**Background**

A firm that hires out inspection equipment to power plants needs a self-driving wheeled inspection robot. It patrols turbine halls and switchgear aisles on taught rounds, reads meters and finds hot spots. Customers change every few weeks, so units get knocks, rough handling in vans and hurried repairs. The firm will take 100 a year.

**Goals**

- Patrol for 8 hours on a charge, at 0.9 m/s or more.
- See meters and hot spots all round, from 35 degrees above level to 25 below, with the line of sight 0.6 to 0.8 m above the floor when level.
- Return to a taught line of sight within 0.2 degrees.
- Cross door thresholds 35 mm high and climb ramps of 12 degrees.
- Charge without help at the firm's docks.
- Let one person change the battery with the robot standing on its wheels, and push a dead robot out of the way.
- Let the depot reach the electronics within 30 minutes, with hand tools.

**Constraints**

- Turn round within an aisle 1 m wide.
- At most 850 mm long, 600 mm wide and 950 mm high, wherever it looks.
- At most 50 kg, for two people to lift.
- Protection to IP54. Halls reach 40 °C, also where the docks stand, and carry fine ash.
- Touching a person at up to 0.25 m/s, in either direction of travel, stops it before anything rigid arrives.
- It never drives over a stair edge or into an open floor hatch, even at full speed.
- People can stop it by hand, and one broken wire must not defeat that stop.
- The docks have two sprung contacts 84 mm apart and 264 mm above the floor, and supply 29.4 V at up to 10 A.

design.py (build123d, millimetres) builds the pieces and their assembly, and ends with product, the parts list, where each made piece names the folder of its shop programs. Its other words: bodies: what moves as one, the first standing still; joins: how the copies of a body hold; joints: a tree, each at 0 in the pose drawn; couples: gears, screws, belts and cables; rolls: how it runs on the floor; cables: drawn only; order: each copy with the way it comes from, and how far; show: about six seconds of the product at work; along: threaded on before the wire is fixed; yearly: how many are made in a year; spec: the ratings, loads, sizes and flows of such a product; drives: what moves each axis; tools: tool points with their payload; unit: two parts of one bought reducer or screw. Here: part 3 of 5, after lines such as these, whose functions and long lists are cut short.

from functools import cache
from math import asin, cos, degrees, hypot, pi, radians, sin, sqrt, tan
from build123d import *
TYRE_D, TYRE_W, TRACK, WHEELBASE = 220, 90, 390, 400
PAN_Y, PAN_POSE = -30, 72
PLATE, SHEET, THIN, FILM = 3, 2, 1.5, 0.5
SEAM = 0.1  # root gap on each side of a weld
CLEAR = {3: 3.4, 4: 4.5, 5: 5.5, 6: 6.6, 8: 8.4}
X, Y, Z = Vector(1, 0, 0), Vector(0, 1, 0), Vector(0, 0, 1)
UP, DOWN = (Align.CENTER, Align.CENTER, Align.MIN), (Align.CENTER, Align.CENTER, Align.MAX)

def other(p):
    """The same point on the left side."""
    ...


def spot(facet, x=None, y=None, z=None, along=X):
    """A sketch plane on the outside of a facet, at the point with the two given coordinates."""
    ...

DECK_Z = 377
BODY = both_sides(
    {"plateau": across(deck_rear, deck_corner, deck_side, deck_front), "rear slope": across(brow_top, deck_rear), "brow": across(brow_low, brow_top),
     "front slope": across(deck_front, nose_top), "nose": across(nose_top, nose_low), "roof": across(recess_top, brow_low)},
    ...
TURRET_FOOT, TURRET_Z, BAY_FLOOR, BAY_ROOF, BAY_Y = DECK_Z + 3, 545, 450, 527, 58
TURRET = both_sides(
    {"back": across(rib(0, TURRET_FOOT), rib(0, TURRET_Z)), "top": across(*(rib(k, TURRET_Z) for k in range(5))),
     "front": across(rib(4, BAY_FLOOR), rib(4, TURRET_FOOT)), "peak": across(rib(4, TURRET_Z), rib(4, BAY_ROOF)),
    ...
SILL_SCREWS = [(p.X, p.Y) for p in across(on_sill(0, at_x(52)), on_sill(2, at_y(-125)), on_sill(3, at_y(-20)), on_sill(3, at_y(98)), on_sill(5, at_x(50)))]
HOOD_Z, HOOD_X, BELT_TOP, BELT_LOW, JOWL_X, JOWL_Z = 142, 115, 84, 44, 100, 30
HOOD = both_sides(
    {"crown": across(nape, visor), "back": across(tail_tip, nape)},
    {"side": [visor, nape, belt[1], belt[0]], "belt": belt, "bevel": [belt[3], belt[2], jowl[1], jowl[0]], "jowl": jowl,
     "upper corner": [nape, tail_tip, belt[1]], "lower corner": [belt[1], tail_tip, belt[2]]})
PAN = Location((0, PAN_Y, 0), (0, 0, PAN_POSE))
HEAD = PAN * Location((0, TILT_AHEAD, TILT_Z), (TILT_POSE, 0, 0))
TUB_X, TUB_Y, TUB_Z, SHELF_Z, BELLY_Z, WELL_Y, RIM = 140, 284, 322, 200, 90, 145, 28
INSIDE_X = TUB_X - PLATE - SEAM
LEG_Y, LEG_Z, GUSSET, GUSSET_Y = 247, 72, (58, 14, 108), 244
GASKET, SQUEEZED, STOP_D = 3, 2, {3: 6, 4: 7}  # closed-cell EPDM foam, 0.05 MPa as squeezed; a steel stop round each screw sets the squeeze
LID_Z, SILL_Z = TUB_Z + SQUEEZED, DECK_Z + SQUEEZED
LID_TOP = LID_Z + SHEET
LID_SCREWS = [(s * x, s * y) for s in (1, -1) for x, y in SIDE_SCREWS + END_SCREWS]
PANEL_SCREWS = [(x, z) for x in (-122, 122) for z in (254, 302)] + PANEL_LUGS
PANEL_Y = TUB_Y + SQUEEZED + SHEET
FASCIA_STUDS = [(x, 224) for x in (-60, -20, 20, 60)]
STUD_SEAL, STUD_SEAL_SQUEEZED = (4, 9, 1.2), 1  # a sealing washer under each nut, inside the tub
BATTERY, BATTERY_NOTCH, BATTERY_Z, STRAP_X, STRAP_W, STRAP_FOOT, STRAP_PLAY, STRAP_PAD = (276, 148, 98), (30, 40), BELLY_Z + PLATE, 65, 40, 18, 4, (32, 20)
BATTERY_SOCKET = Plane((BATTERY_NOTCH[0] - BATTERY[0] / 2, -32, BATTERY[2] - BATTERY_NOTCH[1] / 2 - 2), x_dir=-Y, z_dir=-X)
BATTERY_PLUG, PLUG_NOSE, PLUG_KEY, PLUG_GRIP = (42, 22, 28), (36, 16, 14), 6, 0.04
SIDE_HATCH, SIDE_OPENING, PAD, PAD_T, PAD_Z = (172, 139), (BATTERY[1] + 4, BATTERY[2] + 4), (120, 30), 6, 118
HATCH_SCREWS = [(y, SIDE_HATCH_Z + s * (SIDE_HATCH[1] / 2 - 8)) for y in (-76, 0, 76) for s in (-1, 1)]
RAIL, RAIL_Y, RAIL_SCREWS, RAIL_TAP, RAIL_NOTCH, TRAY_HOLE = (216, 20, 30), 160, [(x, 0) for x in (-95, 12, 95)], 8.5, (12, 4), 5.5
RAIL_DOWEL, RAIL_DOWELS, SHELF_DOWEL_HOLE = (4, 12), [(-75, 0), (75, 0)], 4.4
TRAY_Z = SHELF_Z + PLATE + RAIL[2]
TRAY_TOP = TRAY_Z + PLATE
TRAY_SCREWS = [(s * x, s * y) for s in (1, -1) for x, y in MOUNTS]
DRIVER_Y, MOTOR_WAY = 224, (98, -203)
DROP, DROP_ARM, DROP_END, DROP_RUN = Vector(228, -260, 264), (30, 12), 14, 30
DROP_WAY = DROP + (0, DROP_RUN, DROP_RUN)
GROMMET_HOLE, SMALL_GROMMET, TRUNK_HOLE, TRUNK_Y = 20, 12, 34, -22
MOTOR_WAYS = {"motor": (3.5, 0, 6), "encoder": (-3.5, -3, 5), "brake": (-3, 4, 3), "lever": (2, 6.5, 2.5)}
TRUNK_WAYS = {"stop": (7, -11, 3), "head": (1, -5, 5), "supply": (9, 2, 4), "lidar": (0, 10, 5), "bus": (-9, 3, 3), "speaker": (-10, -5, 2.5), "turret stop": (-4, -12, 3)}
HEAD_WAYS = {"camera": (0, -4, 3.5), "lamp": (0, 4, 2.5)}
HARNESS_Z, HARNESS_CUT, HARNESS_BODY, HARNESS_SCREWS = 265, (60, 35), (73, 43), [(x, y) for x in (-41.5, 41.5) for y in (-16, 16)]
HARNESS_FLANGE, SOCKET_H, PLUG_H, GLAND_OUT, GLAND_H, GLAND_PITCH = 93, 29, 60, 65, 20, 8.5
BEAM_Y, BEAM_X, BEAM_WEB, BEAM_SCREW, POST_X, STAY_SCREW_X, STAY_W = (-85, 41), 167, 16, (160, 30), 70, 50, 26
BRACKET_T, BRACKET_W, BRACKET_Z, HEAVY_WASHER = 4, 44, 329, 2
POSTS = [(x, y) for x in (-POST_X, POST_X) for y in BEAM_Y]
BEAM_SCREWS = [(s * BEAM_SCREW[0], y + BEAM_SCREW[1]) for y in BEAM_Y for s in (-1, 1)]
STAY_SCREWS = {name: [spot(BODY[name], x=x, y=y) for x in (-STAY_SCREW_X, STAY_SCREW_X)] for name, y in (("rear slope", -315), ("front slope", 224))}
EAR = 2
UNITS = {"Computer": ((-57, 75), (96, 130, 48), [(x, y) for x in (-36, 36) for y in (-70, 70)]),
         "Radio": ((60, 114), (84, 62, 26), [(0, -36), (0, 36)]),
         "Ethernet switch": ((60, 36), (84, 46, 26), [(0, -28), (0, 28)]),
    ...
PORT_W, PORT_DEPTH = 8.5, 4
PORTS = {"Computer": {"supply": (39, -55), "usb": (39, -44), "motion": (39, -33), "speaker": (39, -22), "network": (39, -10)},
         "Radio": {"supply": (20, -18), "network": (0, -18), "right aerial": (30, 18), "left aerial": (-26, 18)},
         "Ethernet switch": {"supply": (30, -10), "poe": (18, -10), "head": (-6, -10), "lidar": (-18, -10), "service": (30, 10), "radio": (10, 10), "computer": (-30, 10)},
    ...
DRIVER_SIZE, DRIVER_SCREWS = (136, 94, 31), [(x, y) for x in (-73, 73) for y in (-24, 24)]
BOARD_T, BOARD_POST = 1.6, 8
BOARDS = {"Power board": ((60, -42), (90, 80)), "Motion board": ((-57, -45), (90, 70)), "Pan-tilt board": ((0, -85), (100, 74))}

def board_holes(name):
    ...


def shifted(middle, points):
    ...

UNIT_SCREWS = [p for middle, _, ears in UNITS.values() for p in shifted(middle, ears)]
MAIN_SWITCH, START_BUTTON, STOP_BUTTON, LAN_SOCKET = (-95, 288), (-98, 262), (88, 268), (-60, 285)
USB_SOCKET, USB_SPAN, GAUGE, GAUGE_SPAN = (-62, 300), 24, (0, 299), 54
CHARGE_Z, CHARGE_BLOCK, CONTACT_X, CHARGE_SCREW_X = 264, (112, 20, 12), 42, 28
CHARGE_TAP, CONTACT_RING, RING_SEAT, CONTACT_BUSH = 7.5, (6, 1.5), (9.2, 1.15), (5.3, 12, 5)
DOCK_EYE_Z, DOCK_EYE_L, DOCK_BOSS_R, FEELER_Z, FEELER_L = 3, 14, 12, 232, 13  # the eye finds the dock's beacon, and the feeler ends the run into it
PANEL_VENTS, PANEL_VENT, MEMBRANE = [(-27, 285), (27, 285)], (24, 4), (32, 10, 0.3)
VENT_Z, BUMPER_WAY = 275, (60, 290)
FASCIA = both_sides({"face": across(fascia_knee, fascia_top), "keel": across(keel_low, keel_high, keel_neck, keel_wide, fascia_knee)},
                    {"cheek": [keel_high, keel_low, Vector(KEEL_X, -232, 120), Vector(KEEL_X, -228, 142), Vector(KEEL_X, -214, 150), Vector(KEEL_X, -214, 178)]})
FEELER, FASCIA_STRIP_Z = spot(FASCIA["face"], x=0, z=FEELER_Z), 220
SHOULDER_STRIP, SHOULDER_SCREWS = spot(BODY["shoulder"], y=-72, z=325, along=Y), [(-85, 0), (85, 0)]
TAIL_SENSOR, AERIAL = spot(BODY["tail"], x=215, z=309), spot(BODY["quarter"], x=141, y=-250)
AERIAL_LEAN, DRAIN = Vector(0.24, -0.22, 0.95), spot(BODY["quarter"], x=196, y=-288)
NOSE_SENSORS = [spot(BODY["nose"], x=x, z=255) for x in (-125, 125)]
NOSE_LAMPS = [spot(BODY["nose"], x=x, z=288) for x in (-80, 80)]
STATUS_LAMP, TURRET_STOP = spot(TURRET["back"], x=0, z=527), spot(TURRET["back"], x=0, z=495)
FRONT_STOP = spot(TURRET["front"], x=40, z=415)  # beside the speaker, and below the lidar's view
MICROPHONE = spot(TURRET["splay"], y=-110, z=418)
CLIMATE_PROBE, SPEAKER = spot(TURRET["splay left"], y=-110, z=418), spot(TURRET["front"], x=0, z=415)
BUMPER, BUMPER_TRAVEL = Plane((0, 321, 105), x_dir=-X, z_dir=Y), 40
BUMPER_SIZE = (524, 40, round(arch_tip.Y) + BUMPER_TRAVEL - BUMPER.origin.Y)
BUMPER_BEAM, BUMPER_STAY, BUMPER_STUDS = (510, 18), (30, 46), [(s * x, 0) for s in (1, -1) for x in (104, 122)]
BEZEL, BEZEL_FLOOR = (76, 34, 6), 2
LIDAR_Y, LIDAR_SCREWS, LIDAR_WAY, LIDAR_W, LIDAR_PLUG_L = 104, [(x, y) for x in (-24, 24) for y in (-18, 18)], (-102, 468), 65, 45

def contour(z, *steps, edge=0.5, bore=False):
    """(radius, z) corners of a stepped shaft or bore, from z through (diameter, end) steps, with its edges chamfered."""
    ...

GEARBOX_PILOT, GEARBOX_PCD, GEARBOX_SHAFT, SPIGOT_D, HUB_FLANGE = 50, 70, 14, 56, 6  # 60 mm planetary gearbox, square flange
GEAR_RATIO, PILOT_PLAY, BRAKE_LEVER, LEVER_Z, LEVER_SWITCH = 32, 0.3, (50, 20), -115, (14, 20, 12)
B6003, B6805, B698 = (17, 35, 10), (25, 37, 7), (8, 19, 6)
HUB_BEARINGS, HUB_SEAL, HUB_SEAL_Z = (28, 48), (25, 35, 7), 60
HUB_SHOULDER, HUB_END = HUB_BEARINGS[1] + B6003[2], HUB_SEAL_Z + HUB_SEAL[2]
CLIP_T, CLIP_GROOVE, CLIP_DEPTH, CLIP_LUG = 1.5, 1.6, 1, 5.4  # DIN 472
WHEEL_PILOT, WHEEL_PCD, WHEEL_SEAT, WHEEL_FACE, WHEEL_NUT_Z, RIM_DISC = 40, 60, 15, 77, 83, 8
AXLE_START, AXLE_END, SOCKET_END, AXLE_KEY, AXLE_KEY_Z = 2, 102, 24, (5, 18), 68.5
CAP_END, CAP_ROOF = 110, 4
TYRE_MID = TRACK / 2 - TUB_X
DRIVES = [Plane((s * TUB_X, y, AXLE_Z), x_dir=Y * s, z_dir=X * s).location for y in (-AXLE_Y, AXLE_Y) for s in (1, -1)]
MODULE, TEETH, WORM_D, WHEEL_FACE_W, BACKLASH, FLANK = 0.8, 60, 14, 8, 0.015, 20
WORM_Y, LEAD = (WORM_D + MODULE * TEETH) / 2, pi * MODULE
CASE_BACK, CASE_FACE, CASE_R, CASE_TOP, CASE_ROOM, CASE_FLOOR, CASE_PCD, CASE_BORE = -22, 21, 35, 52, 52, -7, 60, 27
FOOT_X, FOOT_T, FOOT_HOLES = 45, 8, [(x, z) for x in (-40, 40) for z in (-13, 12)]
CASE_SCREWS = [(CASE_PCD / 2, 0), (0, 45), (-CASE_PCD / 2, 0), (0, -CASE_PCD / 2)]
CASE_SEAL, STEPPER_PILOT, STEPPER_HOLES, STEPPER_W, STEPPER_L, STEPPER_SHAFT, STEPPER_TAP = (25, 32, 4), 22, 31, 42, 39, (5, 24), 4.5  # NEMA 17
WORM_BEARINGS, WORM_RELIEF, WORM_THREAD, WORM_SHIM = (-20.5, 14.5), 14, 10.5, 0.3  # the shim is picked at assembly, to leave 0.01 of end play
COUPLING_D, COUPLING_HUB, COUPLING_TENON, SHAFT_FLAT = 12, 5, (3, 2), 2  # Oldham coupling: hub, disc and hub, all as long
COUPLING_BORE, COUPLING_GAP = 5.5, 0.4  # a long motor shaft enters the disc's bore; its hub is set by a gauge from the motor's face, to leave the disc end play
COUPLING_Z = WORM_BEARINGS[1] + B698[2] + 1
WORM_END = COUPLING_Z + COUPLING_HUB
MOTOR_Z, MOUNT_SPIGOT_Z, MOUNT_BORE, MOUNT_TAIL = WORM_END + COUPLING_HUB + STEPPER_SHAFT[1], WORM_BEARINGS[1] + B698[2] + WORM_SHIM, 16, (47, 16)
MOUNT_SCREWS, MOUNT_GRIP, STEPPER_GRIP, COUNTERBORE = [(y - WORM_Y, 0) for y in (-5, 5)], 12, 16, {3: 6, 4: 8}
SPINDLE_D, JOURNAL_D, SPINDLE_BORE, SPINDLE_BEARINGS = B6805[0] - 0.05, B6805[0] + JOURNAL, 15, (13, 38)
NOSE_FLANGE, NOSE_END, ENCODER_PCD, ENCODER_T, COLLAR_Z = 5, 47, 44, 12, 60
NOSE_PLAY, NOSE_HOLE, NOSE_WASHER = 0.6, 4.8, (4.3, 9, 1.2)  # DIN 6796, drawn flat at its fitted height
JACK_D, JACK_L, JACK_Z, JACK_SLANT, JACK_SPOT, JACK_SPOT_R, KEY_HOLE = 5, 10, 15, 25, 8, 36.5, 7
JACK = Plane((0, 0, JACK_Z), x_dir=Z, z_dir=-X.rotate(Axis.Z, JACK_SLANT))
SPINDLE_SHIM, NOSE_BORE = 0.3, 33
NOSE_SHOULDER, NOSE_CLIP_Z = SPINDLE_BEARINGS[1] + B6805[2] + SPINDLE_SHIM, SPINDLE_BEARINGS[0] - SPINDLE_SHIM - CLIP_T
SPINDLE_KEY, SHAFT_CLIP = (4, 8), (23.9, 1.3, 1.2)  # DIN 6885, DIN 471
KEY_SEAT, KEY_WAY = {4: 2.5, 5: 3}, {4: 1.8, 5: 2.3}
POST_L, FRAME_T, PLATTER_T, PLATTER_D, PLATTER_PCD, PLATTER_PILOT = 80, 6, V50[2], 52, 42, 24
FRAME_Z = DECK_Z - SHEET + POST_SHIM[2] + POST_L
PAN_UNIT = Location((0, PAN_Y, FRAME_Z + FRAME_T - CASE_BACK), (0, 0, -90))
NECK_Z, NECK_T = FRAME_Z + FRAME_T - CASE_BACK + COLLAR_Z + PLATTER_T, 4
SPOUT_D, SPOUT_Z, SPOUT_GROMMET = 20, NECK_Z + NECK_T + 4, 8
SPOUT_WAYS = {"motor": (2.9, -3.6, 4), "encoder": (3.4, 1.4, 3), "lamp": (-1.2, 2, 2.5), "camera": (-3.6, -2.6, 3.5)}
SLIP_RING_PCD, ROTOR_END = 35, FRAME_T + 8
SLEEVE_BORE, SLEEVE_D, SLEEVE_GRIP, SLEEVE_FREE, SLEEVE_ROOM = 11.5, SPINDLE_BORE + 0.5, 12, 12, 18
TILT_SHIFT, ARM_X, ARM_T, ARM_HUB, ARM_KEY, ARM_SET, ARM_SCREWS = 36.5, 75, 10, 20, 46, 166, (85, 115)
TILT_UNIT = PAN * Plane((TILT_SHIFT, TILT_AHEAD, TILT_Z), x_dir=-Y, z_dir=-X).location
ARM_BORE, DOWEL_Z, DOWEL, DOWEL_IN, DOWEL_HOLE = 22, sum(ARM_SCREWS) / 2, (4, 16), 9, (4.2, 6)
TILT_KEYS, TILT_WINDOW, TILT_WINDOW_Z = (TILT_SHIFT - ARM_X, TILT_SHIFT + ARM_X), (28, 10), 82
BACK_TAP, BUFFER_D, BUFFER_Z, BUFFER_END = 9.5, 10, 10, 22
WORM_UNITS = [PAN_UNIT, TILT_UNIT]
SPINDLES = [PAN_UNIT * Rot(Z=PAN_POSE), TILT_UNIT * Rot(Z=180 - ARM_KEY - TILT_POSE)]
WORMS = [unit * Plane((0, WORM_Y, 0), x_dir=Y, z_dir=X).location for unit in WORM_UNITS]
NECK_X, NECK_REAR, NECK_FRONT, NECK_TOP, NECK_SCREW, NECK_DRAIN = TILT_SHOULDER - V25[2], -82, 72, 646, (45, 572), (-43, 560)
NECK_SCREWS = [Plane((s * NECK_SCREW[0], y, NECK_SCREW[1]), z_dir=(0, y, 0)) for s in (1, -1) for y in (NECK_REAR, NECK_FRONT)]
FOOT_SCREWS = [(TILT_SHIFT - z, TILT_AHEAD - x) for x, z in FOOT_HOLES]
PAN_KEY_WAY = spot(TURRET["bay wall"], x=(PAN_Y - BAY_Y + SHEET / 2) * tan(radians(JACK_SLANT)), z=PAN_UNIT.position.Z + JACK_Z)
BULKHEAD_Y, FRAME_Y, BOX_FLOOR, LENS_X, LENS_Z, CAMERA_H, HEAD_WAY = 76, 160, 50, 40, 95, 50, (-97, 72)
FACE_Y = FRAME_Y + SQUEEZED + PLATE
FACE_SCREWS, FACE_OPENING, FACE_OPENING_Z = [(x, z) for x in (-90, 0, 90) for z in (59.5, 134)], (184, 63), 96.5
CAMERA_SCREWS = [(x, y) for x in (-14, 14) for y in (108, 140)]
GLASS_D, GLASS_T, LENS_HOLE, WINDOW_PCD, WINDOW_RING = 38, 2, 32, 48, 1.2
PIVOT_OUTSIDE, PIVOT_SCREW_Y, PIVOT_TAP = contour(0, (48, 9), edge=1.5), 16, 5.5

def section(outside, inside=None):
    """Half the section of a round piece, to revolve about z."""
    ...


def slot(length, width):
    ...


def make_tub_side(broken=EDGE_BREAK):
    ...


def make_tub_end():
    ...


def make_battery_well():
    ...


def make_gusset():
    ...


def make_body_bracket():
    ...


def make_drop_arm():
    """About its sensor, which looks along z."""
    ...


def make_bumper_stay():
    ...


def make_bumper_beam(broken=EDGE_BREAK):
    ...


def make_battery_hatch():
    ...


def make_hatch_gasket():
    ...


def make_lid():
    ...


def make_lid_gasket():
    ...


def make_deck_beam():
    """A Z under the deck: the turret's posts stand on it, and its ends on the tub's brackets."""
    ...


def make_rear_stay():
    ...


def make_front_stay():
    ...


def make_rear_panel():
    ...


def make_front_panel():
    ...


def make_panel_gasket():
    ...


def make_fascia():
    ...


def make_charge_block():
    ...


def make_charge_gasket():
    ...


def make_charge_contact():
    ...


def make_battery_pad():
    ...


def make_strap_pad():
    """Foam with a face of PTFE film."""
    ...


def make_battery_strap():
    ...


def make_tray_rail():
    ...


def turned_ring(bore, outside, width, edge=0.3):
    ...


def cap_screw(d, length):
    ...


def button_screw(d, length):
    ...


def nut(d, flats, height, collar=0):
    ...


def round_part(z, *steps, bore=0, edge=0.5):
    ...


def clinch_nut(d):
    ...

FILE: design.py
def make_coupling_hub():
    with BuildPart() as part:
        Cylinder(COUPLING_D / 2, COUPLING_HUB + COUPLING_TENON[1], align=UP)
        with Locations((0, 0, COUPLING_HUB)), GridLocations(0, COUPLING_D + COUPLING_TENON[0], 1, 2):
            Box(COUPLING_D, COUPLING_D, COUPLING_TENON[1], align=UP, mode=Mode.SUBTRACT)
        Hole(STEPPER_SHAFT[0] / 2)
        with Locations(Plane((0, 0, COUPLING_HUB / 2), z_dir=X)):
            Cylinder(3 / 2, COUPLING_D, align=UP, mode=Mode.SUBTRACT)
    return part.part


def make_coupling_disc():
    width, depth = COUPLING_TENON
    with BuildPart() as part:
        Cylinder(COUPLING_D / 2, COUPLING_HUB, align=UP)
        Box(COUPLING_D, width, depth + 0.1, align=UP, mode=Mode.SUBTRACT)
        with Locations((0, 0, COUPLING_HUB)):
            Box(width, COUPLING_D, depth + 0.1, align=DOWN, mode=Mode.SUBTRACT)
        Hole(COUPLING_BORE / 2)
    return part.part


def make_membrane():
    with BuildPart() as part:
        extrude(slot(*MEMBRANE[:2]), MEMBRANE[2])
    return part.part


def parallel_key(key):
    with BuildPart() as part:
        extrude(slot(key[1], key[0]), key[0])
    return part.part


def spacer_post(d, flats, length, stud):
    with BuildPart() as part:
        with BuildSketch():
            RegularPolygon(flats / 2, 6, major_radius=False)
        extrude(amount=length)
        Cylinder(d / 2, stud, align=DOWN)
        with Locations((0, 0, length)):
            Hole(d / 2, 2 * d)
    return part.part


def grommet(hole, wall, *ways):
    """A split cable entry, drawn free and so over size in its hole: each way grips and seals one cable."""
    with BuildPart() as part:
        revolve(section(contour(-wall - 1.5, (hole + 3, -wall), (hole + 0.4, 0), (hole + 3, 1.5))), Axis.Z)
        for x, y, d in ways:
            with Locations((x, y)):
                Hole(d / 2)
    return part.part


def lip_seal(bore, outside, width):
    """Drawn free: over size in its seat, under size on its shaft."""
    return turned_ring(bore - 0.6, outside + 0.2, width)


def make_harness_socket():
    with BuildPart() as part:
        with BuildSketch():
            RectangleRounded(HARNESS_FLANGE, HARNESS_BODY[1], 3)
            with Locations(*HARNESS_SCREWS):
                Circle(CLEAR[4] / 2, mode=Mode.SUBTRACT)
        extrude(amount=4)
        Box(*HARNESS_BODY, SOCKET_H, align=UP)
        Box(HARNESS_CUT[0] - 3, 27, 5, align=DOWN)
    return part.part


def make_harness_plug():
    """A hood with an M32 gland in its broad side."""
    with BuildPart() as part:
        with Locations((0, 0, SOCKET_H)):
            Box(*HARNESS_BODY, PLUG_H, align=UP)
        fillet(part.edges().group_by(Axis.Z)[-1], 5)
        with BuildSketch(Plane((0, HARNESS_BODY[1] / 2, GLAND_OUT), x_dir=X, z_dir=Y)):
            RegularPolygon(36 / 2, 6, major_radius=False)
        extrude(amount=GLAND_H - 6)
        with Locations(Plane((0, HARNESS_BODY[1] / 2, GLAND_OUT), z_dir=Y)):
            Cylinder(32 / 2, GLAND_H, align=UP)
    return part.part


def v_ring(d, height, body, fitted):
    """Drawn under size on its shaft, with its back on the shoulder and its lip pressed into the face at z = 0."""
    r, bore, root = d / 2, 0.975 * d / 2, fitted - body
    with BuildPart() as part:
        revolve(section([(r + height - 0.7, -0.5), (r + height + 0.5, -0.5), (r + height / 3, root + 0.8), (r + height, root + 1.4), (r + 0.7 * height, fitted)],
                        [(bore, root), (bore, fitted)]), Axis.Z)
    return part.part


def make_spindle_grommet():
    with BuildPart() as part:
        revolve(section(contour(-SPOUT_GROMMET, (SPINDLE_BORE + 0.4, 0), (SPOUT_D, 1.5))), Axis.Z)
        for x, y, d in SPOUT_WAYS.values():
            with Locations((x, y)):
                Hole(d / 2)
    return part.part


def o_ring(bore, cord):
    with BuildPart() as part:
        Torus((bore + cord) / 2, cord / 2)
    return part.part


def make_rim():
    """Six-inch rim with six spokes."""
    with BuildPart() as part:
        revolve(section([(r, TYRE_MID + z) for r, z in ((84, -40), (84, -37), (76, -37), (76, 37), (84, 37), (84, 40))],
                        [(r, TYRE_MID + z) for r, z in ((76, -40), (73, -36), (73, 36), (76, 40))]), Axis.Z)
        revolve(section([(38, WHEEL_FACE), (38, WHEEL_FACE + RIM_DISC), (24, WHEEL_FACE + RIM_DISC), (23, 103)], [(WHEEL_PILOT / 2, WHEEL_FACE), (WHEEL_PILOT / 2, 103)]), Axis.Z)
        with BuildSketch(Plane.XZ) as spoke:
            Polygon((36.5, WHEEL_FACE + 1), (74, WHEEL_FACE + 3), (74, WHEEL_FACE + 13), (36.5, WHEEL_FACE + RIM_DISC), align=None)
        blade = extrude(spoke.sketch, 8, both=True, mode=Mode.PRIVATE)
        with PolarLocations(0, 6):
            add(blade)
        with PolarLocations(WHEEL_PCD / 2, 4, 45):
            Hole(CLEAR[6] / 2)
    return part.part


def make_tyre():
    r, w = TYRE_D / 2, TYRE_W / 2
    half = [(r, 0), (r, 4), (r - 3, 4.5), (r - 3, 6.5), (r - 0.2, 7), (r - 0.8, 16), (r - 3.5, 16.5), (r - 3.5, 18.5), (r - 1.1, 19), (r - 3, 30), (r - 7, 38.5),
            (r - 14, w - 1), (r - 21, w), (84.5, 41), (84.5, 37), (76, 37), (76, 31), (86, 33), (r - 19, 38), (r - 10, 28), (r - 7, 0)]
    with BuildPart() as part:
        with BuildSketch(Plane.XZ):
            Polygon(*[(x, TYRE_MID + z) for x, z in half[1:]], *[(x, TYRE_MID - z) for x, z in half[-2:0:-1]], align=None)
        revolve(axis=Axis.Z)
        for side in (-1, 1):
            with Locations((0, 0, TYRE_MID + side * 33)), PolarLocations(r - 1, 36, 2.5 * side):
                Box(10, 3, 22, mode=Mode.SUBTRACT)
    return part.part


def make_gearbox():
    with BuildPart() as part:
        with BuildSketch(Plane.XY.offset(-PLATE)):
            RectangleRounded(62, 62, 5)
            with PolarLocations(GEARBOX_PCD / 2, 4, 45):
                Circle(5 / 2, mode=Mode.SUBTRACT)
        extrude(amount=-8)
        revolve(section(contour(-61, (60, -PLATE), (GEARBOX_PILOT, 0))), Axis.Z)
        revolve(section(contour(-61, (12, -58), (48, -14), (20, 0), edge=0)), Axis.Z, mode=Mode.SUBTRACT)
    return part.part


def make_gearbox_output():
    with BuildPart() as part:
        revolve(section(contour(-57.8, (47, -14.2), (19.92, 0), (GEARBOX_SHAFT - 0.02, 23))), Axis.Z)
        with Locations((0, 0, -58)):
            Cylinder(10.4 / 2, 16, align=UP, mode=Mode.SUBTRACT)
        with Locations((GEARBOX_SHAFT / 2 - 0.5, 0, 11.5)):
            Box(5, 5, 17)
    return part.part


def make_motor_stator():
    with BuildPart() as part:
        revolve(section(contour(-106, (57, -61)), contour(-106, (8.06, -100), (35, -67), (8.06, -61), bore=True, edge=0)), Axis.Z)
    return part.part


def make_motor_rotor():
    return round_part(-134, (8, -99.8), (34, -67.2), (8, -57), (10, -43))


def make_motor_brake():
    """Its release lever points along x, and stays where a hand sets it. The housing at the lever's root holds a switch that the lever forces open."""
    with BuildPart() as part:
        add(round_part(-124, (52, -106), bore=8.4))
        with Locations((23, 0, LEVER_Z)):
            Box(BRAKE_LEVER[0] - 23, 5, 10, align=(Align.MIN, Align.CENTER, Align.CENTER))
            Box(*LEVER_SWITCH, align=(Align.MIN, Align.CENTER, Align.CENTER))
    return part.part


def make_stepper_stator():
    with BuildPart() as part:
        with BuildSketch():
            Rectangle(STEPPER_W, STEPPER_W)
            chamfer(vertices(), 3.5)
        extrude(amount=STEPPER_L)
        with GridLocations(STEPPER_HOLES, STEPPER_HOLES, 2, 2):
            Cylinder(3 / 2, STEPPER_TAP, align=UP, mode=Mode.SUBTRACT)
        Cylinder(STEPPER_PILOT / 2, 2, align=DOWN)
        revolve(section(contour(-2, (12, -1), (5.06, 8), (26, 31), (5.06, 36), edge=0)), Axis.Z, mode=Mode.SUBTRACT)
        with Locations((0, STEPPER_W / 2, STEPPER_L - 7)):
            Box(14, 3, 8)
    return part.part

def make_stepper_rotor():
    d, length = STEPPER_SHAFT
    with BuildPart() as part:
        revolve(section(contour(-length, (d, 8.2), (25.6, 30.8), (d, 35.5), edge=0.3)), Axis.Z)
        with Locations((SHAFT_FLAT + 1, 0, -length)):
            Box(2, d, 15, align=UP, mode=Mode.SUBTRACT)
    return part.part


def make_ring_encoder():
    with BuildPart() as part:
        revolve(section(contour(NOSE_END, (52, NOSE_END + ENCODER_T)), contour(NOSE_END, (29, 50), (36, 56), (29, NOSE_END + ENCODER_T), bore=True, edge=0)), Axis.Z)
        with Locations((0, 0, NOSE_END + ENCODER_T)), PolarLocations(ENCODER_PCD / 2, 3, 30):
            CounterBoreHole(CLEAR[3] / 2, 3, 5)
    return part.part


def make_slip_ring():
    with BuildPart() as part:
        revolve(section(contour(-42, (22, -2.5), (44, 0))), Axis.Z)
        Cylinder(12.1 / 2, 36, align=DOWN, mode=Mode.SUBTRACT)
        with PolarLocations(SLIP_RING_PCD / 2, 3, 45):
            Hole(CLEAR[3] / 2)
    return part.part


def plug_outline(over=0):
    """Two cut corners let it go in one way only."""
    with BuildSketch() as sketch:
        Rectangle(PLUG_NOSE[0] + over, PLUG_NOSE[1] + over)
        chamfer(vertices().group_by(Axis.Y)[-1], PLUG_KEY)
    return sketch.face()


def make_battery_plug():
    width, height, length = BATTERY_PLUG
    with BuildPart() as part:
        Box(*BATTERY_PLUG, align=UP)
        fillet(part.edges().filter_by(Axis.Z), 2)
        extrude(plug_outline(PLUG_GRIP), -PLUG_NOSE[2])
        chamfer(part.edges().group_by(Axis.Z)[0], 1)
        with Locations(*[(s * width / 2, 0, length - z) for s in (-1, 1) for z in (4, 8, 12)]):
            Box(2, height, 2, mode=Mode.SUBTRACT)
    return part.part


def make_battery():
    """Its socket lies in a notch at the left end, and its grip is in the right end."""
    length, width, height = BATTERY
    with BuildPart() as part:
        Box(*BATTERY, align=UP)
        fillet(part.edges(), 4)
        with Locations((-length / 2, 0, height)):
            Box(2 * BATTERY_NOTCH[0], width, BATTERY_NOTCH[1], align=DOWN, mode=Mode.SUBTRACT)
        extrude(BATTERY_SOCKET * plug_outline(), -PLUG_NOSE[2] - 1, mode=Mode.SUBTRACT)
        with Locations((length / 2, 0, height - 26)):
            Box(40, 80, 22, mode=Mode.SUBTRACT)
    return part.part


def boxed_unit(name, fins=0):
    """A unit with mounting ears, and keyed sockets on top."""
    size, ears = UNITS[name][1:] if name in UNITS else (DRIVER_SIZE, DRIVER_SCREWS)
    with BuildPart() as part:
        Box(*size, align=UP)
        fillet(part.edges().filter_by(Axis.Z), 3)
        with BuildSketch():
            with Locations(*ears):
                RectangleRounded(12, 12, 2)
                Circle(CLEAR[4] / 2, mode=Mode.SUBTRACT)
        extrude(amount=EAR)
        if fins:
            with Locations((-8, 0, size[2])), GridLocations(7, 0, fins, 1):
                Box(4, size[1], 8, align=DOWN, mode=Mode.SUBTRACT)
        r = PORT_W / 2
        with BuildSketch(Plane.XY.offset(size[2])):
            with Locations(*PORTS[name].values()):
                Polygon((-r, -r), (r, -r), (r, r - 2), (r - 2, r), (-r, r), align=None)
        extrude(amount=-PORT_DEPTH, mode=Mode.SUBTRACT)
    return part.part


def fitting(thread, depth, *face):
    """A part for a panel hole: its threaded body below z = 0, the (diameter, height) steps of its face above."""
    return round_part(-depth, (thread, 0), *face, edge=1)


def flanged_fitting(span, width, height, depth):
    with BuildPart() as part:
        with BuildSketch():
            RectangleRounded(span + 8, width, 2)
        extrude(amount=height)
        Box(span - 10, 7, depth, align=DOWN)
        with GridLocations(span, 0, 2, 1):
            Cylinder(3 / 2, height - 0.5, align=UP, mode=Mode.SUBTRACT)
    return part.part


def make_main_switch():
    with BuildPart() as part:
        add(fitting(22, 34, (26, 3), (20, 7)))
        Box(5, 20, 18, align=UP)
    return part.part


def make_speaker():
    with BuildPart() as part:
        add(fitting(22, 14, (40, 8)))
        with Locations((0, 0, 8)), GridLocations(0, 5, 1, 5):
            Box(24, 2, 2, align=DOWN, mode=Mode.SUBTRACT)
    return part.part


def make_bumper():
    length, height, depth = BUMPER_SIZE
    with BuildPart() as part:
        Box(length, height, depth, align=UP)
        fillet(part.edges().filter_by(Axis.Y).group_by(Axis.Z)[-1], 27)
        fillet(part.edges().filter_by(Axis.X).group_by(Axis.Z)[-1], 10)
        chamfer(part.edges().filter_by(Axis.X).group_by(Axis.Z)[0], PLATE)
    return part.part


def make_aerial_base():
    with BuildPart() as part:
        revolve(section(contour(-9, (6, 0), (16, 5), (12, 20))), Axis.Z)
        with Locations((0, 0, 24)):
            Sphere(7)
    return part.part


def make_aerial_whip():
    with BuildPart() as part:
        revolve(section(contour(4, (8, 34), (3, 118), (6, 136), (3, 186), (5, 196), edge=1)), Axis.Z)
        Sphere(7, mode=Mode.SUBTRACT)
    return part.part


def make_lidar():
    with BuildPart() as part:
        with BuildSketch():
            RectangleRounded(LIDAR_W, LIDAR_W, 8)
        extrude(amount=36)
        with Locations((0, 0, 34)):
            Sphere(26, arc_size1=0, align=UP)
        with Locations(Plane((-LIDAR_W / 2, 0, LIDAR_WAY[1] - BAY_FLOOR), z_dir=-X)):
            Cylinder(12 / 2, 10, align=UP)
        with Locations(*LIDAR_SCREWS):
            Cylinder(3 / 2, 6, align=UP, mode=Mode.SUBTRACT)
    return part.part


def make_lidar_plug():
    with BuildPart() as part:
        revolve(section(contour(0, (15, 13), (13, 34), (8, LIDAR_PLUG_L))), Axis.Z)
        Cylinder(12 / 2, 8, align=UP, mode=Mode.SUBTRACT)
    return part.part


def camera(rear, width, lens):
    """In the head's y, standing on z = 0."""
    with BuildPart() as part:
        with Locations((0, rear, 0)):
            Box(width, FRAME_Y - 10 - rear, CAMERA_H, align=(Align.CENTER, Align.MIN, Align.MIN))
        chamfer(part.edges().filter_by(Axis.Y), 3)
        with Locations(Plane((0, FRAME_Y - 10, CAMERA_H / 2), z_dir=Y)):
            Cylinder(lens / 2, 9, align=UP)
            with Locations((0, 0, 9)):
                Cone(lens / 2 - 6, lens / 2 - 2, 2, align=DOWN, mode=Mode.SUBTRACT)
        with Locations(*CAMERA_SCREWS):
            Cylinder(3 / 2, 6, align=UP, mode=Mode.SUBTRACT)
    return part.part


# ---------------------------------------------------------------- where the copies lie; a fastener's z points out of the work

HOME, FLIP = Location(), Rot(X=180)
ENDS = [HOME, Rot(Z=180)]
PANEL = Plane.XZ.offset(PANEL_Y).location
FACE = HEAD * Plane((0, FACE_Y, 0), x_dir=-X, z_dir=Y).location
FRAME = Pos(0, 0, FRAME_Z)
KEYED = Plane((0, 0, 0), x_dir=Z, z_dir=X).location
WINDOWS = [FACE * Pos(x, LENS_Z) for x in (LENS_X, -LENS_X)]
ARMS = [HEAD * Plane((x - ARM_T / 2, 0, 0), x_dir=Y, z_dir=X).location for x in (-ARM_X, ARM_X)]
JOWLS = [HEAD * spot(HOOD[name], y=0, z=0, along=Y).location for name in ("jowl", "jowl left")]


def on(frames, *places):
    return [frame * place for frame in frames for place in places]


def level(points, z=0, turn=HOME):
    return [Pos(x, y, z) * turn for x, y in points]


def circle(pcd, count, start, z, turn=HOME):
    return [Rot(Z=start + 360 * k / count) * Pos(pcd / 2, 0, z) * turn for k in range(count)]


def pair(plane):
    """A place on the right side, and its twin on the left."""
    return [plane.location, Plane(other(plane.origin), x_dir=-other(plane.x_dir), z_dir=other(plane.z_dir)).location]


def stuck(plane):
    """The same for a film, which is turned over for the left side."""
    return [plane.location, Plane(other(plane.offset(FILM).origin), x_dir=other(plane.x_dir), z_dir=-other(plane.z_dir)).location]


def behind(places, wall=SHEET):
    return on(places, Pos(Z=-wall) * FLIP)


def panel(*points):
    return on([PANEL], *level(points))


BOARD_PLACES = {"Power board": Pos(*BOARDS["Power board"][0], TRAY_TOP + BOARD_POST), "Motion board": Pos(*BOARDS["Motion board"][0], TRAY_TOP + BOARD_POST),
                "Pan-tilt board": Pos(*BOARDS["Pan-tilt board"][0], FRAME_Z - BOARD_POST) * Rot(Y=180)}
stay_screws = [plane.location for planes in STAY_SCREWS.values() for plane in planes]
sonars = [*pair(TAIL_SENSOR), *(plane.location for plane in NOSE_SENSORS)]
lamps = [*(plane.location for plane in NOSE_LAMPS), FACE * Pos(0, LENS_Z)]
drops = on(ENDS, *(Plane((s * DROP.X, DROP.Y, DROP.Z), x_dir=X * s, z_dir=-Y - Z).location for s in (1, -1)))
walls = on(ENDS, Plane((TUB_X, 0, 0), x_dir=Y, z_dir=X).location)
sides, hatches = on(walls, Pos(Y=HARNESS_Z)), on(walls, Pos(Z=SQUEEZED))
driver_screws = shifted((0, -DRIVER_Y), DRIVER_SCREWS)
contacts = panel((-CONTACT_X, CHARGE_Z), (CONTACT_X, CHARGE_Z))
dock_eye, feelers = PANEL * Pos(0, CHARGE_Z + DOCK_EYE_Z, SQUEEZED + CHARGE_BLOCK[2]), on(ENDS, FEELER.location)
shoulder_screws = on(pair(SHOULDER_STRIP), *level(SHOULDER_SCREWS))
vent = ENDS[1] * PANEL * Pos(0, VENT_Z)
bumper_studs = behind(on([BUMPER.location], *level(BUMPER_STUDS)), 0)
coupling_hubs = on(WORMS, Pos(Z=COUPLING_Z), Pos(Z=COUPLING_Z + 3 * COUPLING_HUB + COUPLING_GAP) * Rot(Z=90) * FLIP)
lidar_plug = Plane((-LIDAR_W / 2 - 3, LIDAR_Y, LIDAR_WAY[1]), z_dir=-X).location
STOPS = {"lid": level(LID_SCREWS, TUB_Z), "hatches": on(walls, *level(HATCH_SCREWS)), "panels": on(ENDS, *on([Plane.XZ.offset(TUB_Y).location], *level(PANEL_SCREWS))),
         "turret": level(SILL_SCREWS, DECK_Z), "charge block": panel((-CHARGE_SCREW_X, CHARGE_Z), (CHARGE_SCREW_X, CHARGE_Z))}
AT = {
    "Tub side": ENDS, "Tub end": ENDS, "Battery well": [HOME], "Lid nut": level(LID_SCREWS, TUB_Z - PLATE, FLIP),
    "Gusset": on(ENDS, *(Plane((s * INSIDE_X, -GUSSET_Y + PLATE / 2, SHELF_Z - SEAM), x_dir=X * s, z_dir=-Y * s).location for s in (1, -1))),
    "Body bracket": [Pos(x / abs(x) * TUB_X, y, BRACKET_Z) * Rot(Z=-90 * x / abs(x)) for x, y in BEAM_SCREWS],
    "Panel nut": on(ENDS, *behind(on([Plane.XZ.offset(TUB_Y).location], *level(PANEL_SCREWS)), PLATE)), "Driver nut": on(ENDS, *level(driver_screws, SHELF_Z, FLIP)),
    "Socket nut": behind(on(sides, *level(HARNESS_SCREWS)), PLATE), "Harness socket": sides, "Harness plug": sides, "Socket screw": on(sides, *level(HARNESS_SCREWS, 4)),
    "Hatch nut": behind(STOPS["hatches"], PLATE), "Hatch gasket": walls, "Battery hatch": hatches, "Hatch screw": on(hatches, *level(HATCH_SCREWS, PLATE)),
    "Gasket stop": [place for places in STOPS.values() for place in places],
    "Bumper stay": [Plane((s * TUB_X, BUMPER.origin.Y - PLATE, BUMPER.origin.Z), x_dir=Z * s, z_dir=-X * s).location for s in (1, -1)],
    "Bumper beam": [BUMPER.location], "Bumper stud": bumper_studs, "Bumper nut": on(bumper_studs, Pos(Z=2 * PLATE)),
    "Bumper grommet": [ENDS[1] * PANEL * Pos(-BUMPER_WAY[0], BUMPER_WAY[1])],
    "Drop arm": drops, "Drop grommet": on(walls, *level([(DROP_WAY.Y, DROP_WAY.Z), (-DROP_WAY.Y, DROP_WAY.Z)])),
    "Lid gasket": [Pos(Z=TUB_Z)], "Lid": [Pos(Z=LID_Z)], "Lid screw": level(LID_SCREWS, LID_TOP),
    "Deck beam": [Pos(Y=y) for y in BEAM_Y], **dict.fromkeys(["Rear stay", "Front stay"], [Pos(X=-STAY_SCREW_X), Pos(X=STAY_SCREW_X)]),
    "Beam nut": level(BEAM_SCREWS, BRACKET_Z + PLATE), "Bracket washer": level(BEAM_SCREWS, BRACKET_Z - BRACKET_T, FLIP),
    "Bracket screw": level(BEAM_SCREWS, BRACKET_Z - BRACKET_T - HEAVY_WASHER, FLIP), "Post nut": level(POSTS, DECK_Z - SHEET - PLATE, FLIP),
    "Deck nut": behind(stay_screws, 2 * SHEET), "Deck screw": stay_screws, "Trunk grommet": [Pos(0, TRUNK_Y, DECK_Z)], "Vent": [vent],
    "Motor grommet": on(ENDS, Pos(*MOTOR_WAY, SHELF_Z) * FLIP, Pos(-MOTOR_WAY[0], MOTOR_WAY[1], SHELF_Z + PLATE) * Rot(Z=180)),
    "Lidar grommet": [spot(TURRET["bay wall"], x=LIDAR_WAY[0], z=LIDAR_WAY[1]).location], "Head grommet": [HEAD * Plane.XZ.offset(-BULKHEAD_Y).location * Pos(*HEAD_WAY)],
    "Panel gasket": on(ENDS, Plane.XZ.offset(TUB_Y).location), "Rear panel": [PANEL], "Front panel": [ENDS[1] * PANEL], "Panel screw": on(ENDS, *panel(*PANEL_SCREWS)),
    "Fascia": ENDS, "Fascia stud": on(ENDS, *behind([spot(FASCIA["face"], x=x, z=z).location for x, z in FASCIA_STUDS], 0)),
    "Main switch": panel(MAIN_SWITCH), "Stop button": panel(STOP_BUTTON), "Start button": panel(START_BUTTON), "Network socket": panel(LAN_SOCKET),
    "USB socket": panel(USB_SOCKET), "Charge gauge": panel(GAUGE), "Charge block": on(panel((0, CHARGE_Z)), Pos(Z=SQUEEZED)),
    "Charge gasket": panel((0, CHARGE_Z)), "Vent membrane": behind(panel(*PANEL_VENTS)),
    "Fitting screw": behind(panel(*[(x + s * span / 2, z) for (x, z), span in ((USB_SOCKET, USB_SPAN), (GAUGE, GAUGE_SPAN)) for s in (-1, 1)])),
    "Charge screw": behind(STOPS["charge block"]), "Charge contact": on(contacts, Pos(Z=SQUEEZED + CHARGE_BLOCK[2])),
    "Contact ring": on(contacts, Pos(Z=SQUEEZED + CHARGE_BLOCK[2] - RING_SEAT[1] / 2)), "Contact bush": behind(contacts, -SQUEEZED),
    **{name: behind(contacts, CONTACT_BUSH[2] - SQUEEZED + z) for name, z in (("Contact nut", 0), ("Ring terminal", 4.7), ("Terminal nut", 5.5))},
    "Drop sensor": drops, "Servo driver": on(ENDS, Pos(0, -DRIVER_Y, SHELF_Z + PLATE)),
    "Driver screw": on(ENDS, *level(driver_screws, SHELF_Z + PLATE + EAR)),
    "Battery pad": behind(on(hatches, Pos(Y=PAD_Z)), 0), "Battery": [Pos(Z=BATTERY_Z)], "Battery strap": [Pos(x, 0, BATTERY_Z) for x in (-STRAP_X, STRAP_X)],
    "Battery plug": [Pos(Z=BATTERY_Z) * BATTERY_SOCKET.location],
    "Strap pad": [Plane(Vector(x, 0, BATTERY_Z + BATTERY[2] / 2) + side * (size / 2 + STRAP_PLAY), x_dir=X, z_dir=-side).location
                  for x in (-STRAP_X, STRAP_X) for side, size in ((-Y, BATTERY[1]), (Z, BATTERY[2]), (Y, BATTERY[1]))],
    "Tray rail": on(ENDS, Pos(0, -RAIL_Y, SHELF_Z + PLATE)), "Rail dowel": on(ENDS, *level(shifted((0, -RAIL_Y), RAIL_DOWELS), SHELF_Z)),
    "Mount screw": level(TRAY_SCREWS, SHELF_Z, FLIP) + level(TRAY_SCREWS, TRAY_TOP),
    "Tray": [Pos(Z=TRAY_Z)], "Unit nut": level(UNIT_SCREWS, TRAY_Z, FLIP),
    "Unit screw": level(UNIT_SCREWS, TRAY_TOP + EAR), **{name: [Pos(*middle, TRAY_TOP)] for name, (middle, _, _) in UNITS.items()},
    **{name: [place] for name, place in BOARD_PLACES.items()},
    "Board post": [place * p for name, place in BOARD_PLACES.items() for p in level(board_holes(name), -BOARD_POST)],
    "Board screw": [place * p for name, place in BOARD_PLACES.items() for p in level(board_holes(name), BOARD_T)],

    **dict.fromkeys(["Gearbox", "Gearbox output", "Motor stator", "Motor rotor", "Motor encoder", "Hub housing", "Axle", "Wheel hub", "Hub cap", "Rim", "Tyre"], DRIVES),
    "Motor brake": [place * Rot(Z=-BRAKE_LEVER[1] if place.position.X * place.position.Y > 0 else 180 + BRAKE_LEVER[1]) for place in DRIVES],
    **dict.fromkeys(["Hub bearing inner", "Hub bearing outer"], on(DRIVES, *(Pos(Z=z) for z in HUB_BEARINGS))),
    "Axle spacer": on(DRIVES, Pos(Z=HUB_BEARINGS[0] + B6003[2])), "Hub circlip": on(DRIVES, Pos(Z=HUB_SHOULDER)), "Hub seal": on(DRIVES, Pos(Z=HUB_SEAL_Z)),
    "Axle key": on(DRIVES, Pos(WHEEL_SEAT / 2 - KEY_SEAT[5], 0, AXLE_KEY_Z) * KEYED), "Axle washer": on(DRIVES, Pos(Z=WHEEL_NUT_Z)), "Axle nut": on(DRIVES, Pos(Z=WHEEL_NUT_Z + 2.5)),
    "Hub screw": on(DRIVES, *circle(GEARBOX_PCD, 4, 45, HUB_FLANGE)), "Wheel bolt": on(DRIVES, *circle(WHEEL_PCD, 4, 45, WHEEL_FACE + RIM_DISC)),
    "Hub cap screw": on(DRIVES, Pos(Z=CAP_END)),

    **dict.fromkeys(["Deck", "Recess", "Right side", "Left side", "Right corner", "Left corner", "Right fender", "Left fender", "Right wing", "Left wing",
                     "Turret wall", "Turret top", "Turret front", "Lidar bay"], [HOME]),
    "Ultrasonic sensor": sonars, "Lamp": lamps, "Aerial base": pair(AERIAL), "Aerial nut": behind(pair(AERIAL)),
    "Aerial whip": pair(Plane(AERIAL.offset(24).origin, z_dir=AERIAL_LEAN)),
    "Turret flange": [Pos(Z=SILL_Z)], "Flange nut": level(SILL_SCREWS, SILL_Z + SHEET), "Flange screw": level(SILL_SCREWS, DECK_Z - SHEET, FLIP),
    "Post shim": level(POSTS, DECK_Z - SHEET),
    "Turret gasket": [Pos(Z=DECK_Z)], "Turret screw": level(POSTS, TURRET_Z), "Status lamp": [STATUS_LAMP.location], "Button bezel": [TURRET_STOP.location],
    "Turret stop button": [TURRET_STOP.offset(BEZEL_FLOOR).location, FRONT_STOP.location],
    "Turret stop knob": [TURRET_STOP.offset(BEZEL_FLOOR + 4).location, FRONT_STOP.offset(4).location], "Microphone": [MICROPHONE.location],
    "Lidar": [Pos(0, LIDAR_Y, BAY_FLOOR)], "Lidar plug": [lidar_plug], "Lidar screw": level(shifted((0, LIDAR_Y), LIDAR_SCREWS), BAY_FLOOR - SHEET, FLIP),
    "Speaker": [SPEAKER.location], "Climate probe": [CLIMATE_PROBE.location], "Bumper": [BUMPER.location],
    "Nut M22": behind([*panel(MAIN_SWITCH, STOP_BUTTON), SPEAKER.location]), "Nut M18": behind([*sonars, *lamps[:2]]) + behind(lamps[2:], PLATE),
    "Nut M16": behind([*panel(START_BUTTON), STATUS_LAMP.location, TURRET_STOP.location, FRONT_STOP.location]), "Nut M12": behind([*drops, *panel(LAN_SOCKET), MICROPHONE.location, CLIMATE_PROBE.location, vent]),
    "Shoulder strip": stuck(SHOULDER_STRIP), "Skirt strip": stuck(spot(BODY["skirt"], y=-96, z=247, along=Y)),
    "Lip strip": stuck(spot(BODY["lip"], x=168, y=-341)), "Fascia strip": on(ENDS, spot(FASCIA["face"], x=0, z=FASCIA_STRIP_Z).location),
    "Shoulder screw": on(shoulder_screws, Pos(Z=FILM)), "Shoulder nut": behind(shoulder_screws),
    "Dock eye": [dock_eye], "Dock feeler": feelers[:1], "Blanking plug": feelers[1:], "Feeler washer": behind(feelers, SHEET + PLATE), "Feeler nut": behind(feelers, SHEET + PLATE + STUD_SEAL_SQUEEZED),

    "Frame post": level(POSTS, FRAME_Z - POST_L) + level(POSTS, FRAME_Z + FRAME_T), "Frame plate": [FRAME],
    "Case screw": on([PAN_UNIT], *level(CASE_SCREWS, CASE_BACK - FRAME_T, FLIP)), "Slip ring": [FRAME * Pos(Y=PAN_Y)], "Slip ring rotor": [FRAME * Pos(Y=PAN_Y)],
    "Slip ring screw": on([FRAME * Pos(Y=PAN_Y)], *circle(SLIP_RING_PCD, 3, 45, -2.5, FLIP)),
    **dict.fromkeys(["Gear case", "Spindle nose", "Ring encoder", "Encoder ring"], WORM_UNITS), "Worm": WORMS, "Worm wheel": SPINDLES, "Pan spindle": SPINDLES[:1], "Tilt shaft": SPINDLES[1:],
    **dict.fromkeys(["Spindle bearing inner", "Spindle bearing outer"], on(WORM_UNITS, *(Pos(Z=z) for z in SPINDLE_BEARINGS))),
    **dict.fromkeys(["Worm bearing inner", "Worm bearing outer"], on(WORMS, *(Pos(Z=z) for z in WORM_BEARINGS))),
    "Stepper stator": on(WORMS, Pos(Z=MOTOR_Z)), "Stepper rotor": on(WORMS, Pos(Z=MOTOR_Z) * Rot(Z=90)), "Motor mount": WORMS,
    "Coupling hub": coupling_hubs, "Coupling disc": on(WORMS, Pos(Z=WORM_END)), "Motor mount screw": on(WORMS, *level(MOUNT_SCREWS, CASE_R + MOUNT_GRIP)),
    "Jack screw": on(WORM_UNITS, JACK.offset((CASE_ROOM - NOSE_PLAY) / 2 + JACK_L).location), "Jack plug": [PAN_KEY_WAY.location],
    "Nose washer": on(WORM_UNITS, *circle(CASE_PCD, 4, 45, CASE_FACE + NOSE_FLANGE)), "Spindle grommet": [PAN * Pos(Z=SPOUT_Z)],
    "Spindle spacer": on(WORM_UNITS, Pos(Z=SPINDLE_BEARINGS[0] + B6805[2])), "Nose circlip": on(WORM_UNITS, Pos(Z=NOSE_CLIP_Z)),
    "Spindle shim": on(WORM_UNITS, Pos(Z=NOSE_CLIP_Z + CLIP_T), Pos(Z=NOSE_SHOULDER - SPINDLE_SHIM)),
    "Wheel circlip": on(WORM_UNITS, Pos(Z=-WHEEL_FACE_W / 2 - SHAFT_CLIP[2])), "Case seal": on(WORM_UNITS, Pos(Z=CASE_BACK)),
    "Slip clutch": on(WORM_UNITS, Pos(Z=-WHEEL_FACE_W / 2)), "Worm shim": on(WORMS, Pos(Z=WORM_BEARINGS[1] + B698[2])), "Slip ring sleeve": [FRAME * Pos(0, PAN_Y, ROTOR_END - SLEEVE_GRIP)],
    "Arm key": on(SPINDLES[1:], *(Pos(ARM_BORE / 2 - KEY_SEAT[4], 0, z) * KEYED for z in TILT_KEYS[::-1])),
    "Nose screw": on(WORM_UNITS, *circle(CASE_PCD, 4, 45, CASE_FACE + NOSE_FLANGE + NOSE_WASHER[2])), "Encoder screw": on(WORM_UNITS, *circle(ENCODER_PCD, 3, 30, NOSE_END + ENCODER_T - 5)),
    "Stepper screw": on(WORMS, *circle(STEPPER_HOLES * sqrt(2), 4, 45, MOTOR_Z - STEPPER_GRIP, FLIP)),
    "Worm set screw": on(coupling_hubs, Pos(COUPLING_D / 2, 0, COUPLING_HUB / 2) * KEYED), "Grease plug": on(WORMS, Pos(X=CASE_TOP - WORM_Y) * KEYED),
    "Pan seal": [Pos(0, PAN_Y, TURRET_Z)], "Neck base": [PAN], "Platter screw": on([PAN], *circle(PLATTER_PCD, 6, 0, NECK_Z + NECK_T)),
    "Foot screw": on([PAN], *level(FOOT_SCREWS, NECK_Z + NECK_T + FOOT_T)), "Right neck cover": [PAN], "Left neck cover": [PAN], "Neck screw": on([PAN], *(p.location for p in NECK_SCREWS)),
    "Tilt seal": on([HEAD], *pair(Plane((NECK_X, 0, 0), z_dir=X))),
    **{name: on([TILT_UNIT], *circle(CASE_PCD, 2, 0, CASE_BACK - z, FLIP)) for name, z in (("Stop bush", 0), ("Tilt buffer", BUFFER_Z), ("Stop screw", BUFFER_END))},
    "Head arm": ARMS, "Arm set screw": on(ARMS, Rot(Z=ARM_SET) * Pos(ARM_BORE / 2 - 0.01 + 6, 0, ARM_T / 2) * KEYED),
    "Arm dowel": on(ARMS, Pos(BULKHEAD_Y - DOWEL_IN, DOWEL_Z, ARM_T / 2) * KEYED),

    **dict.fromkeys(["Hood", "Right hood corner", "Left hood corner", "Bulkhead", "Camera cradle"], [HEAD]),
    "Face frame": [FACE * Pos(Z=FRAME_Y - FACE_Y)], "Face gasket": [FACE * Pos(Z=FRAME_Y + GASKET - FACE_Y)], "Face plate": [FACE],
    "Face stop": on([FACE], *level(FACE_SCREWS, FRAME_Y - FACE_Y)), "Face screw": on([FACE], *level(FACE_SCREWS)),
    "Hood screw": on([FACE], *level([(x, z) for x in (-ARM_X, ARM_X) for z in ARM_SCREWS], BULKHEAD_Y + 2 * PLATE - FACE_Y)),
    "Window bezel": WINDOWS, "Window ring": on(WINDOWS, Pos(Z=WINDOW_RING / 2)), "Bezel screw": on(WINDOWS, *circle(WINDOW_PCD, 4, 45, -PLATE, FLIP)),
    "Glass window": on(WINDOWS[:1], Pos(Z=WINDOW_RING)), "Germanium window": on(WINDOWS[1:], Pos(Z=WINDOW_RING)),
    "Zoom camera": [HEAD * Pos(-LENS_X, 0, LENS_Z - CAMERA_H / 2)], "Thermal camera": [HEAD * Pos(LENS_X, 0, LENS_Z - CAMERA_H / 2)],

    "Camera screw": on([HEAD * Pos(X=-LENS_X), HEAD * Pos(X=LENS_X)], *level(CAMERA_SCREWS, LENS_Z - CAMERA_H / 2 - PLATE, FLIP)),
    "Pivot cap": JOWLS, "Pivot screw": on(JOWLS, *level([(-PIVOT_SCREW_Y, 0), (PIVOT_SCREW_Y, 0)], -THIN, FLIP)),
    "Hood strip": on([HEAD], *pair(spot(HOOD["belt"], y=42, z=(BELT_TOP + BELT_LOW) / 2, along=Y))), "Nape strip": [HEAD * spot(HOOD["back"], x=0, z=120).location],
}
AT["Fascia washer"] = on(AT["Fascia stud"], Pos(Z=SHEET + PLATE))
AT["Fascia nut"] = on(AT["Fascia washer"], Pos(Z=STUD_SEAL_SQUEEZED))


def copies(name, piece):
    return [place * piece for place in AT[name]]


if __name__ == "__main__":
    assembly = Compound(children=[
        *copies("Tub side", make_tub_side()),  # Tub side
        *copies("Tub end", make_tub_end()),  # Tub end
        *copies("Battery well", make_battery_well()),  # Battery well
        *copies("Lid nut", clinch_nut(4)),  # Lid nut
        *copies("Gusset", make_gusset()),  # Gusset
        *copies("Body bracket", make_body_bracket()),  # Body bracket
        *copies("Drop arm", make_drop_arm()),  # Drop arm
        *copies("Bumper stay", make_bumper_stay()),  # Bumper stay
        *copies("Bumper beam", make_bumper_beam()),  # Bumper beam
        *copies("Bumper stud", round_part(0, (5, 15), edge=0.01)),  # Bumper stud
        *copies("Bumper nut", nut(5, 8, 4.7, 1.6)),  # Bumper nut
        *copies("Panel nut", clinch_nut(4)),  # Panel nut
        *copies("Driver nut", clinch_nut(4)),  # Driver nut
        *copies("Socket nut", clinch_nut(4)),  # Socket nut
        *copies("Hatch nut", clinch_nut(4)),  # Hatch nut
        *copies("Unit nut", clinch_nut(4)),  # Unit nut
        *copies("Harness socket", make_harness_socket()),  # Harness socket
        *copies("Harness plug", make_harness_plug()),  # Harness plug
        *copies("Socket screw", cap_screw(4, 10)),  # Socket screw
        *copies("Battery hatch", make_battery_hatch()),  # Battery hatch
        *copies("Hatch gasket", make_hatch_gasket()),  # Hatch gasket
        *copies("Hatch screw", button_screw(4, 10)),  # Hatch screw
        *copies("Gasket stop", turned_ring(4.3, STOP_D[4], SQUEEZED, 0)),  # Gasket stop
        *copies("Lid gasket", make_lid_gasket()),  # Lid gasket
        *copies("Lid", make_lid()),  # Lid
        *copies("Lid screw", button_screw(4, 10)),  # Lid screw
        *copies("Deck beam", make_deck_beam()),  # Deck beam
        *copies("Rear stay", make_rear_stay()),  # Rear stay
        *copies("Front stay", make_front_stay()),  # Front stay
        *copies("Beam nut", clinch_nut(5)),  # Beam nut
        *copies("Bracket washer", turned_ring(5.3, 15, HEAVY_WASHER, 0)),  # Bracket washer
        *copies("Bracket screw", cap_screw(5, 12)),  # Bracket screw
        *copies("Post nut", nut(5, 8, 4.7, 1.6)),  # Post nut
        *copies("Deck nut", clinch_nut(5)),  # Deck nut
        *copies("Deck screw", button_screw(5, 8)),  # Deck screw
        *copies("Vent", fitting(12, 10, (17, 6))),  # Vent
        *copies("Vent membrane", make_membrane()),  # Vent membrane
        *copies("Trunk grommet", grommet(TRUNK_HOLE, SHEET, *TRUNK_WAYS.values())),  # Trunk grommet
        *copies("Motor grommet", grommet(GROMMET_HOLE, PLATE, *MOTOR_WAYS.values())),  # Motor grommet
        *copies("Lidar grommet", grommet(GROMMET_HOLE, SHEET, (0, 0, 5))),  # Lidar grommet
        *copies("Head grommet", grommet(GROMMET_HOLE, PLATE, *HEAD_WAYS.values())),  # Head grommet
        *copies("Drop grommet", grommet(SMALL_GROMMET, PLATE, (0, 0, 3))),  # Drop grommet
        *copies("Bumper grommet", grommet(SMALL_GROMMET, SHEET, (0, 0, 3))),  # Bumper grommet
        *copies("Panel gasket", make_panel_gasket()),  # Panel gasket
        *copies("Rear panel", make_rear_panel()),  # Rear panel
        *copies("Front panel", make_front_panel()),  # Front panel
        *copies("Panel screw", button_screw(4, 10)),  # Panel screw
        *copies("Fascia", make_fascia()),  # Fascia
        *copies("Fascia stud", round_part(0, (4, 12), edge=0.01)),  # Fascia stud
        *copies("Fascia washer", turned_ring(*STUD_SEAL, 0)),  # Fascia washer
        *copies("Fascia nut", nut(4, 7, 3.2, 1.8)),  # Fascia nut
        *copies("Main switch", make_main_switch()),  # Main switch
        *copies("Stop button", fitting(22, 40, (26, 3), (16, 9), (30, 19))),  # Stop button
        *copies("Start button", fitting(16, 28, (20, 2.5), (13, 4))),  # Start button
        *copies("Network socket", fitting(12, 18, (15, 9))),  # Network socket
        *copies("USB socket", flanged_fitting(USB_SPAN, 10, 5, 14)),  # USB socket
        *copies("Charge gauge", flanged_fitting(GAUGE_SPAN, 12, 5, 10)),  # Charge gauge
        *copies("Fitting screw", button_screw(3, 6)),  # Fitting screw
        *copies("Charge block", make_charge_block()),  # Charge block
        *copies("Charge gasket", make_charge_gasket()),  # Charge gasket
        *copies("Charge screw", button_screw(4, 10)),  # Charge screw
        *copies("Charge contact", make_charge_contact()),  # Charge contact
        *copies("Contact ring", o_ring(*CONTACT_RING)),  # Contact ring
        *copies("Contact bush", turned_ring(*CONTACT_BUSH)),  # Contact bush
        *copies("Contact nut", nut(5, 8, 4.7)),  # Contact nut
        *copies("Ring terminal", turned_ring(5.3, 9.5, 0.8, 0)),  # Ring terminal
        *copies("Terminal nut", nut(5, 8, 2.7)),  # Terminal nut
        *copies("Dock eye", fitting(8, DOCK_EYE_L, (11, 1.5))),  # Dock eye
        *copies("Dock feeler", fitting(8, FEELER_L, (11, 4), (7, 16), (3, 48))),  # Dock feeler
        *copies("Blanking plug", fitting(8, FEELER_L, (11, 3))),  # Blanking plug
        *copies("Feeler washer", turned_ring(8, 13, STUD_SEAL[2], 0)),  # Feeler washer
        *copies("Feeler nut", nut(8, 13, 4)),  # Feeler nut
        *copies("Drop sensor", fitting(12, 30, (16, 4))),  # Drop sensor
        *copies("Servo driver", boxed_unit("Servo driver")),  # Servo driver
        *copies("Driver screw", cap_screw(4, 8)),  # Driver screw
        *copies("Battery pad", make_battery_pad()),  # Battery pad
        *copies("Battery", make_battery()),  # Battery
        *copies("Battery strap", make_battery_strap()),  # Battery strap
        *copies("Strap pad", make_strap_pad()),  # Strap pad
        *copies("Battery plug", make_battery_plug()),  # Battery plug
        *copies("Tray rail", make_tray_rail()),  # Tray rail
        *copies("Rail dowel", round_part(0, RAIL_DOWEL, edge=0.4)),  # Rail dowel
        *copies("Mount screw", button_screw(4, 10)),  # Mount screw
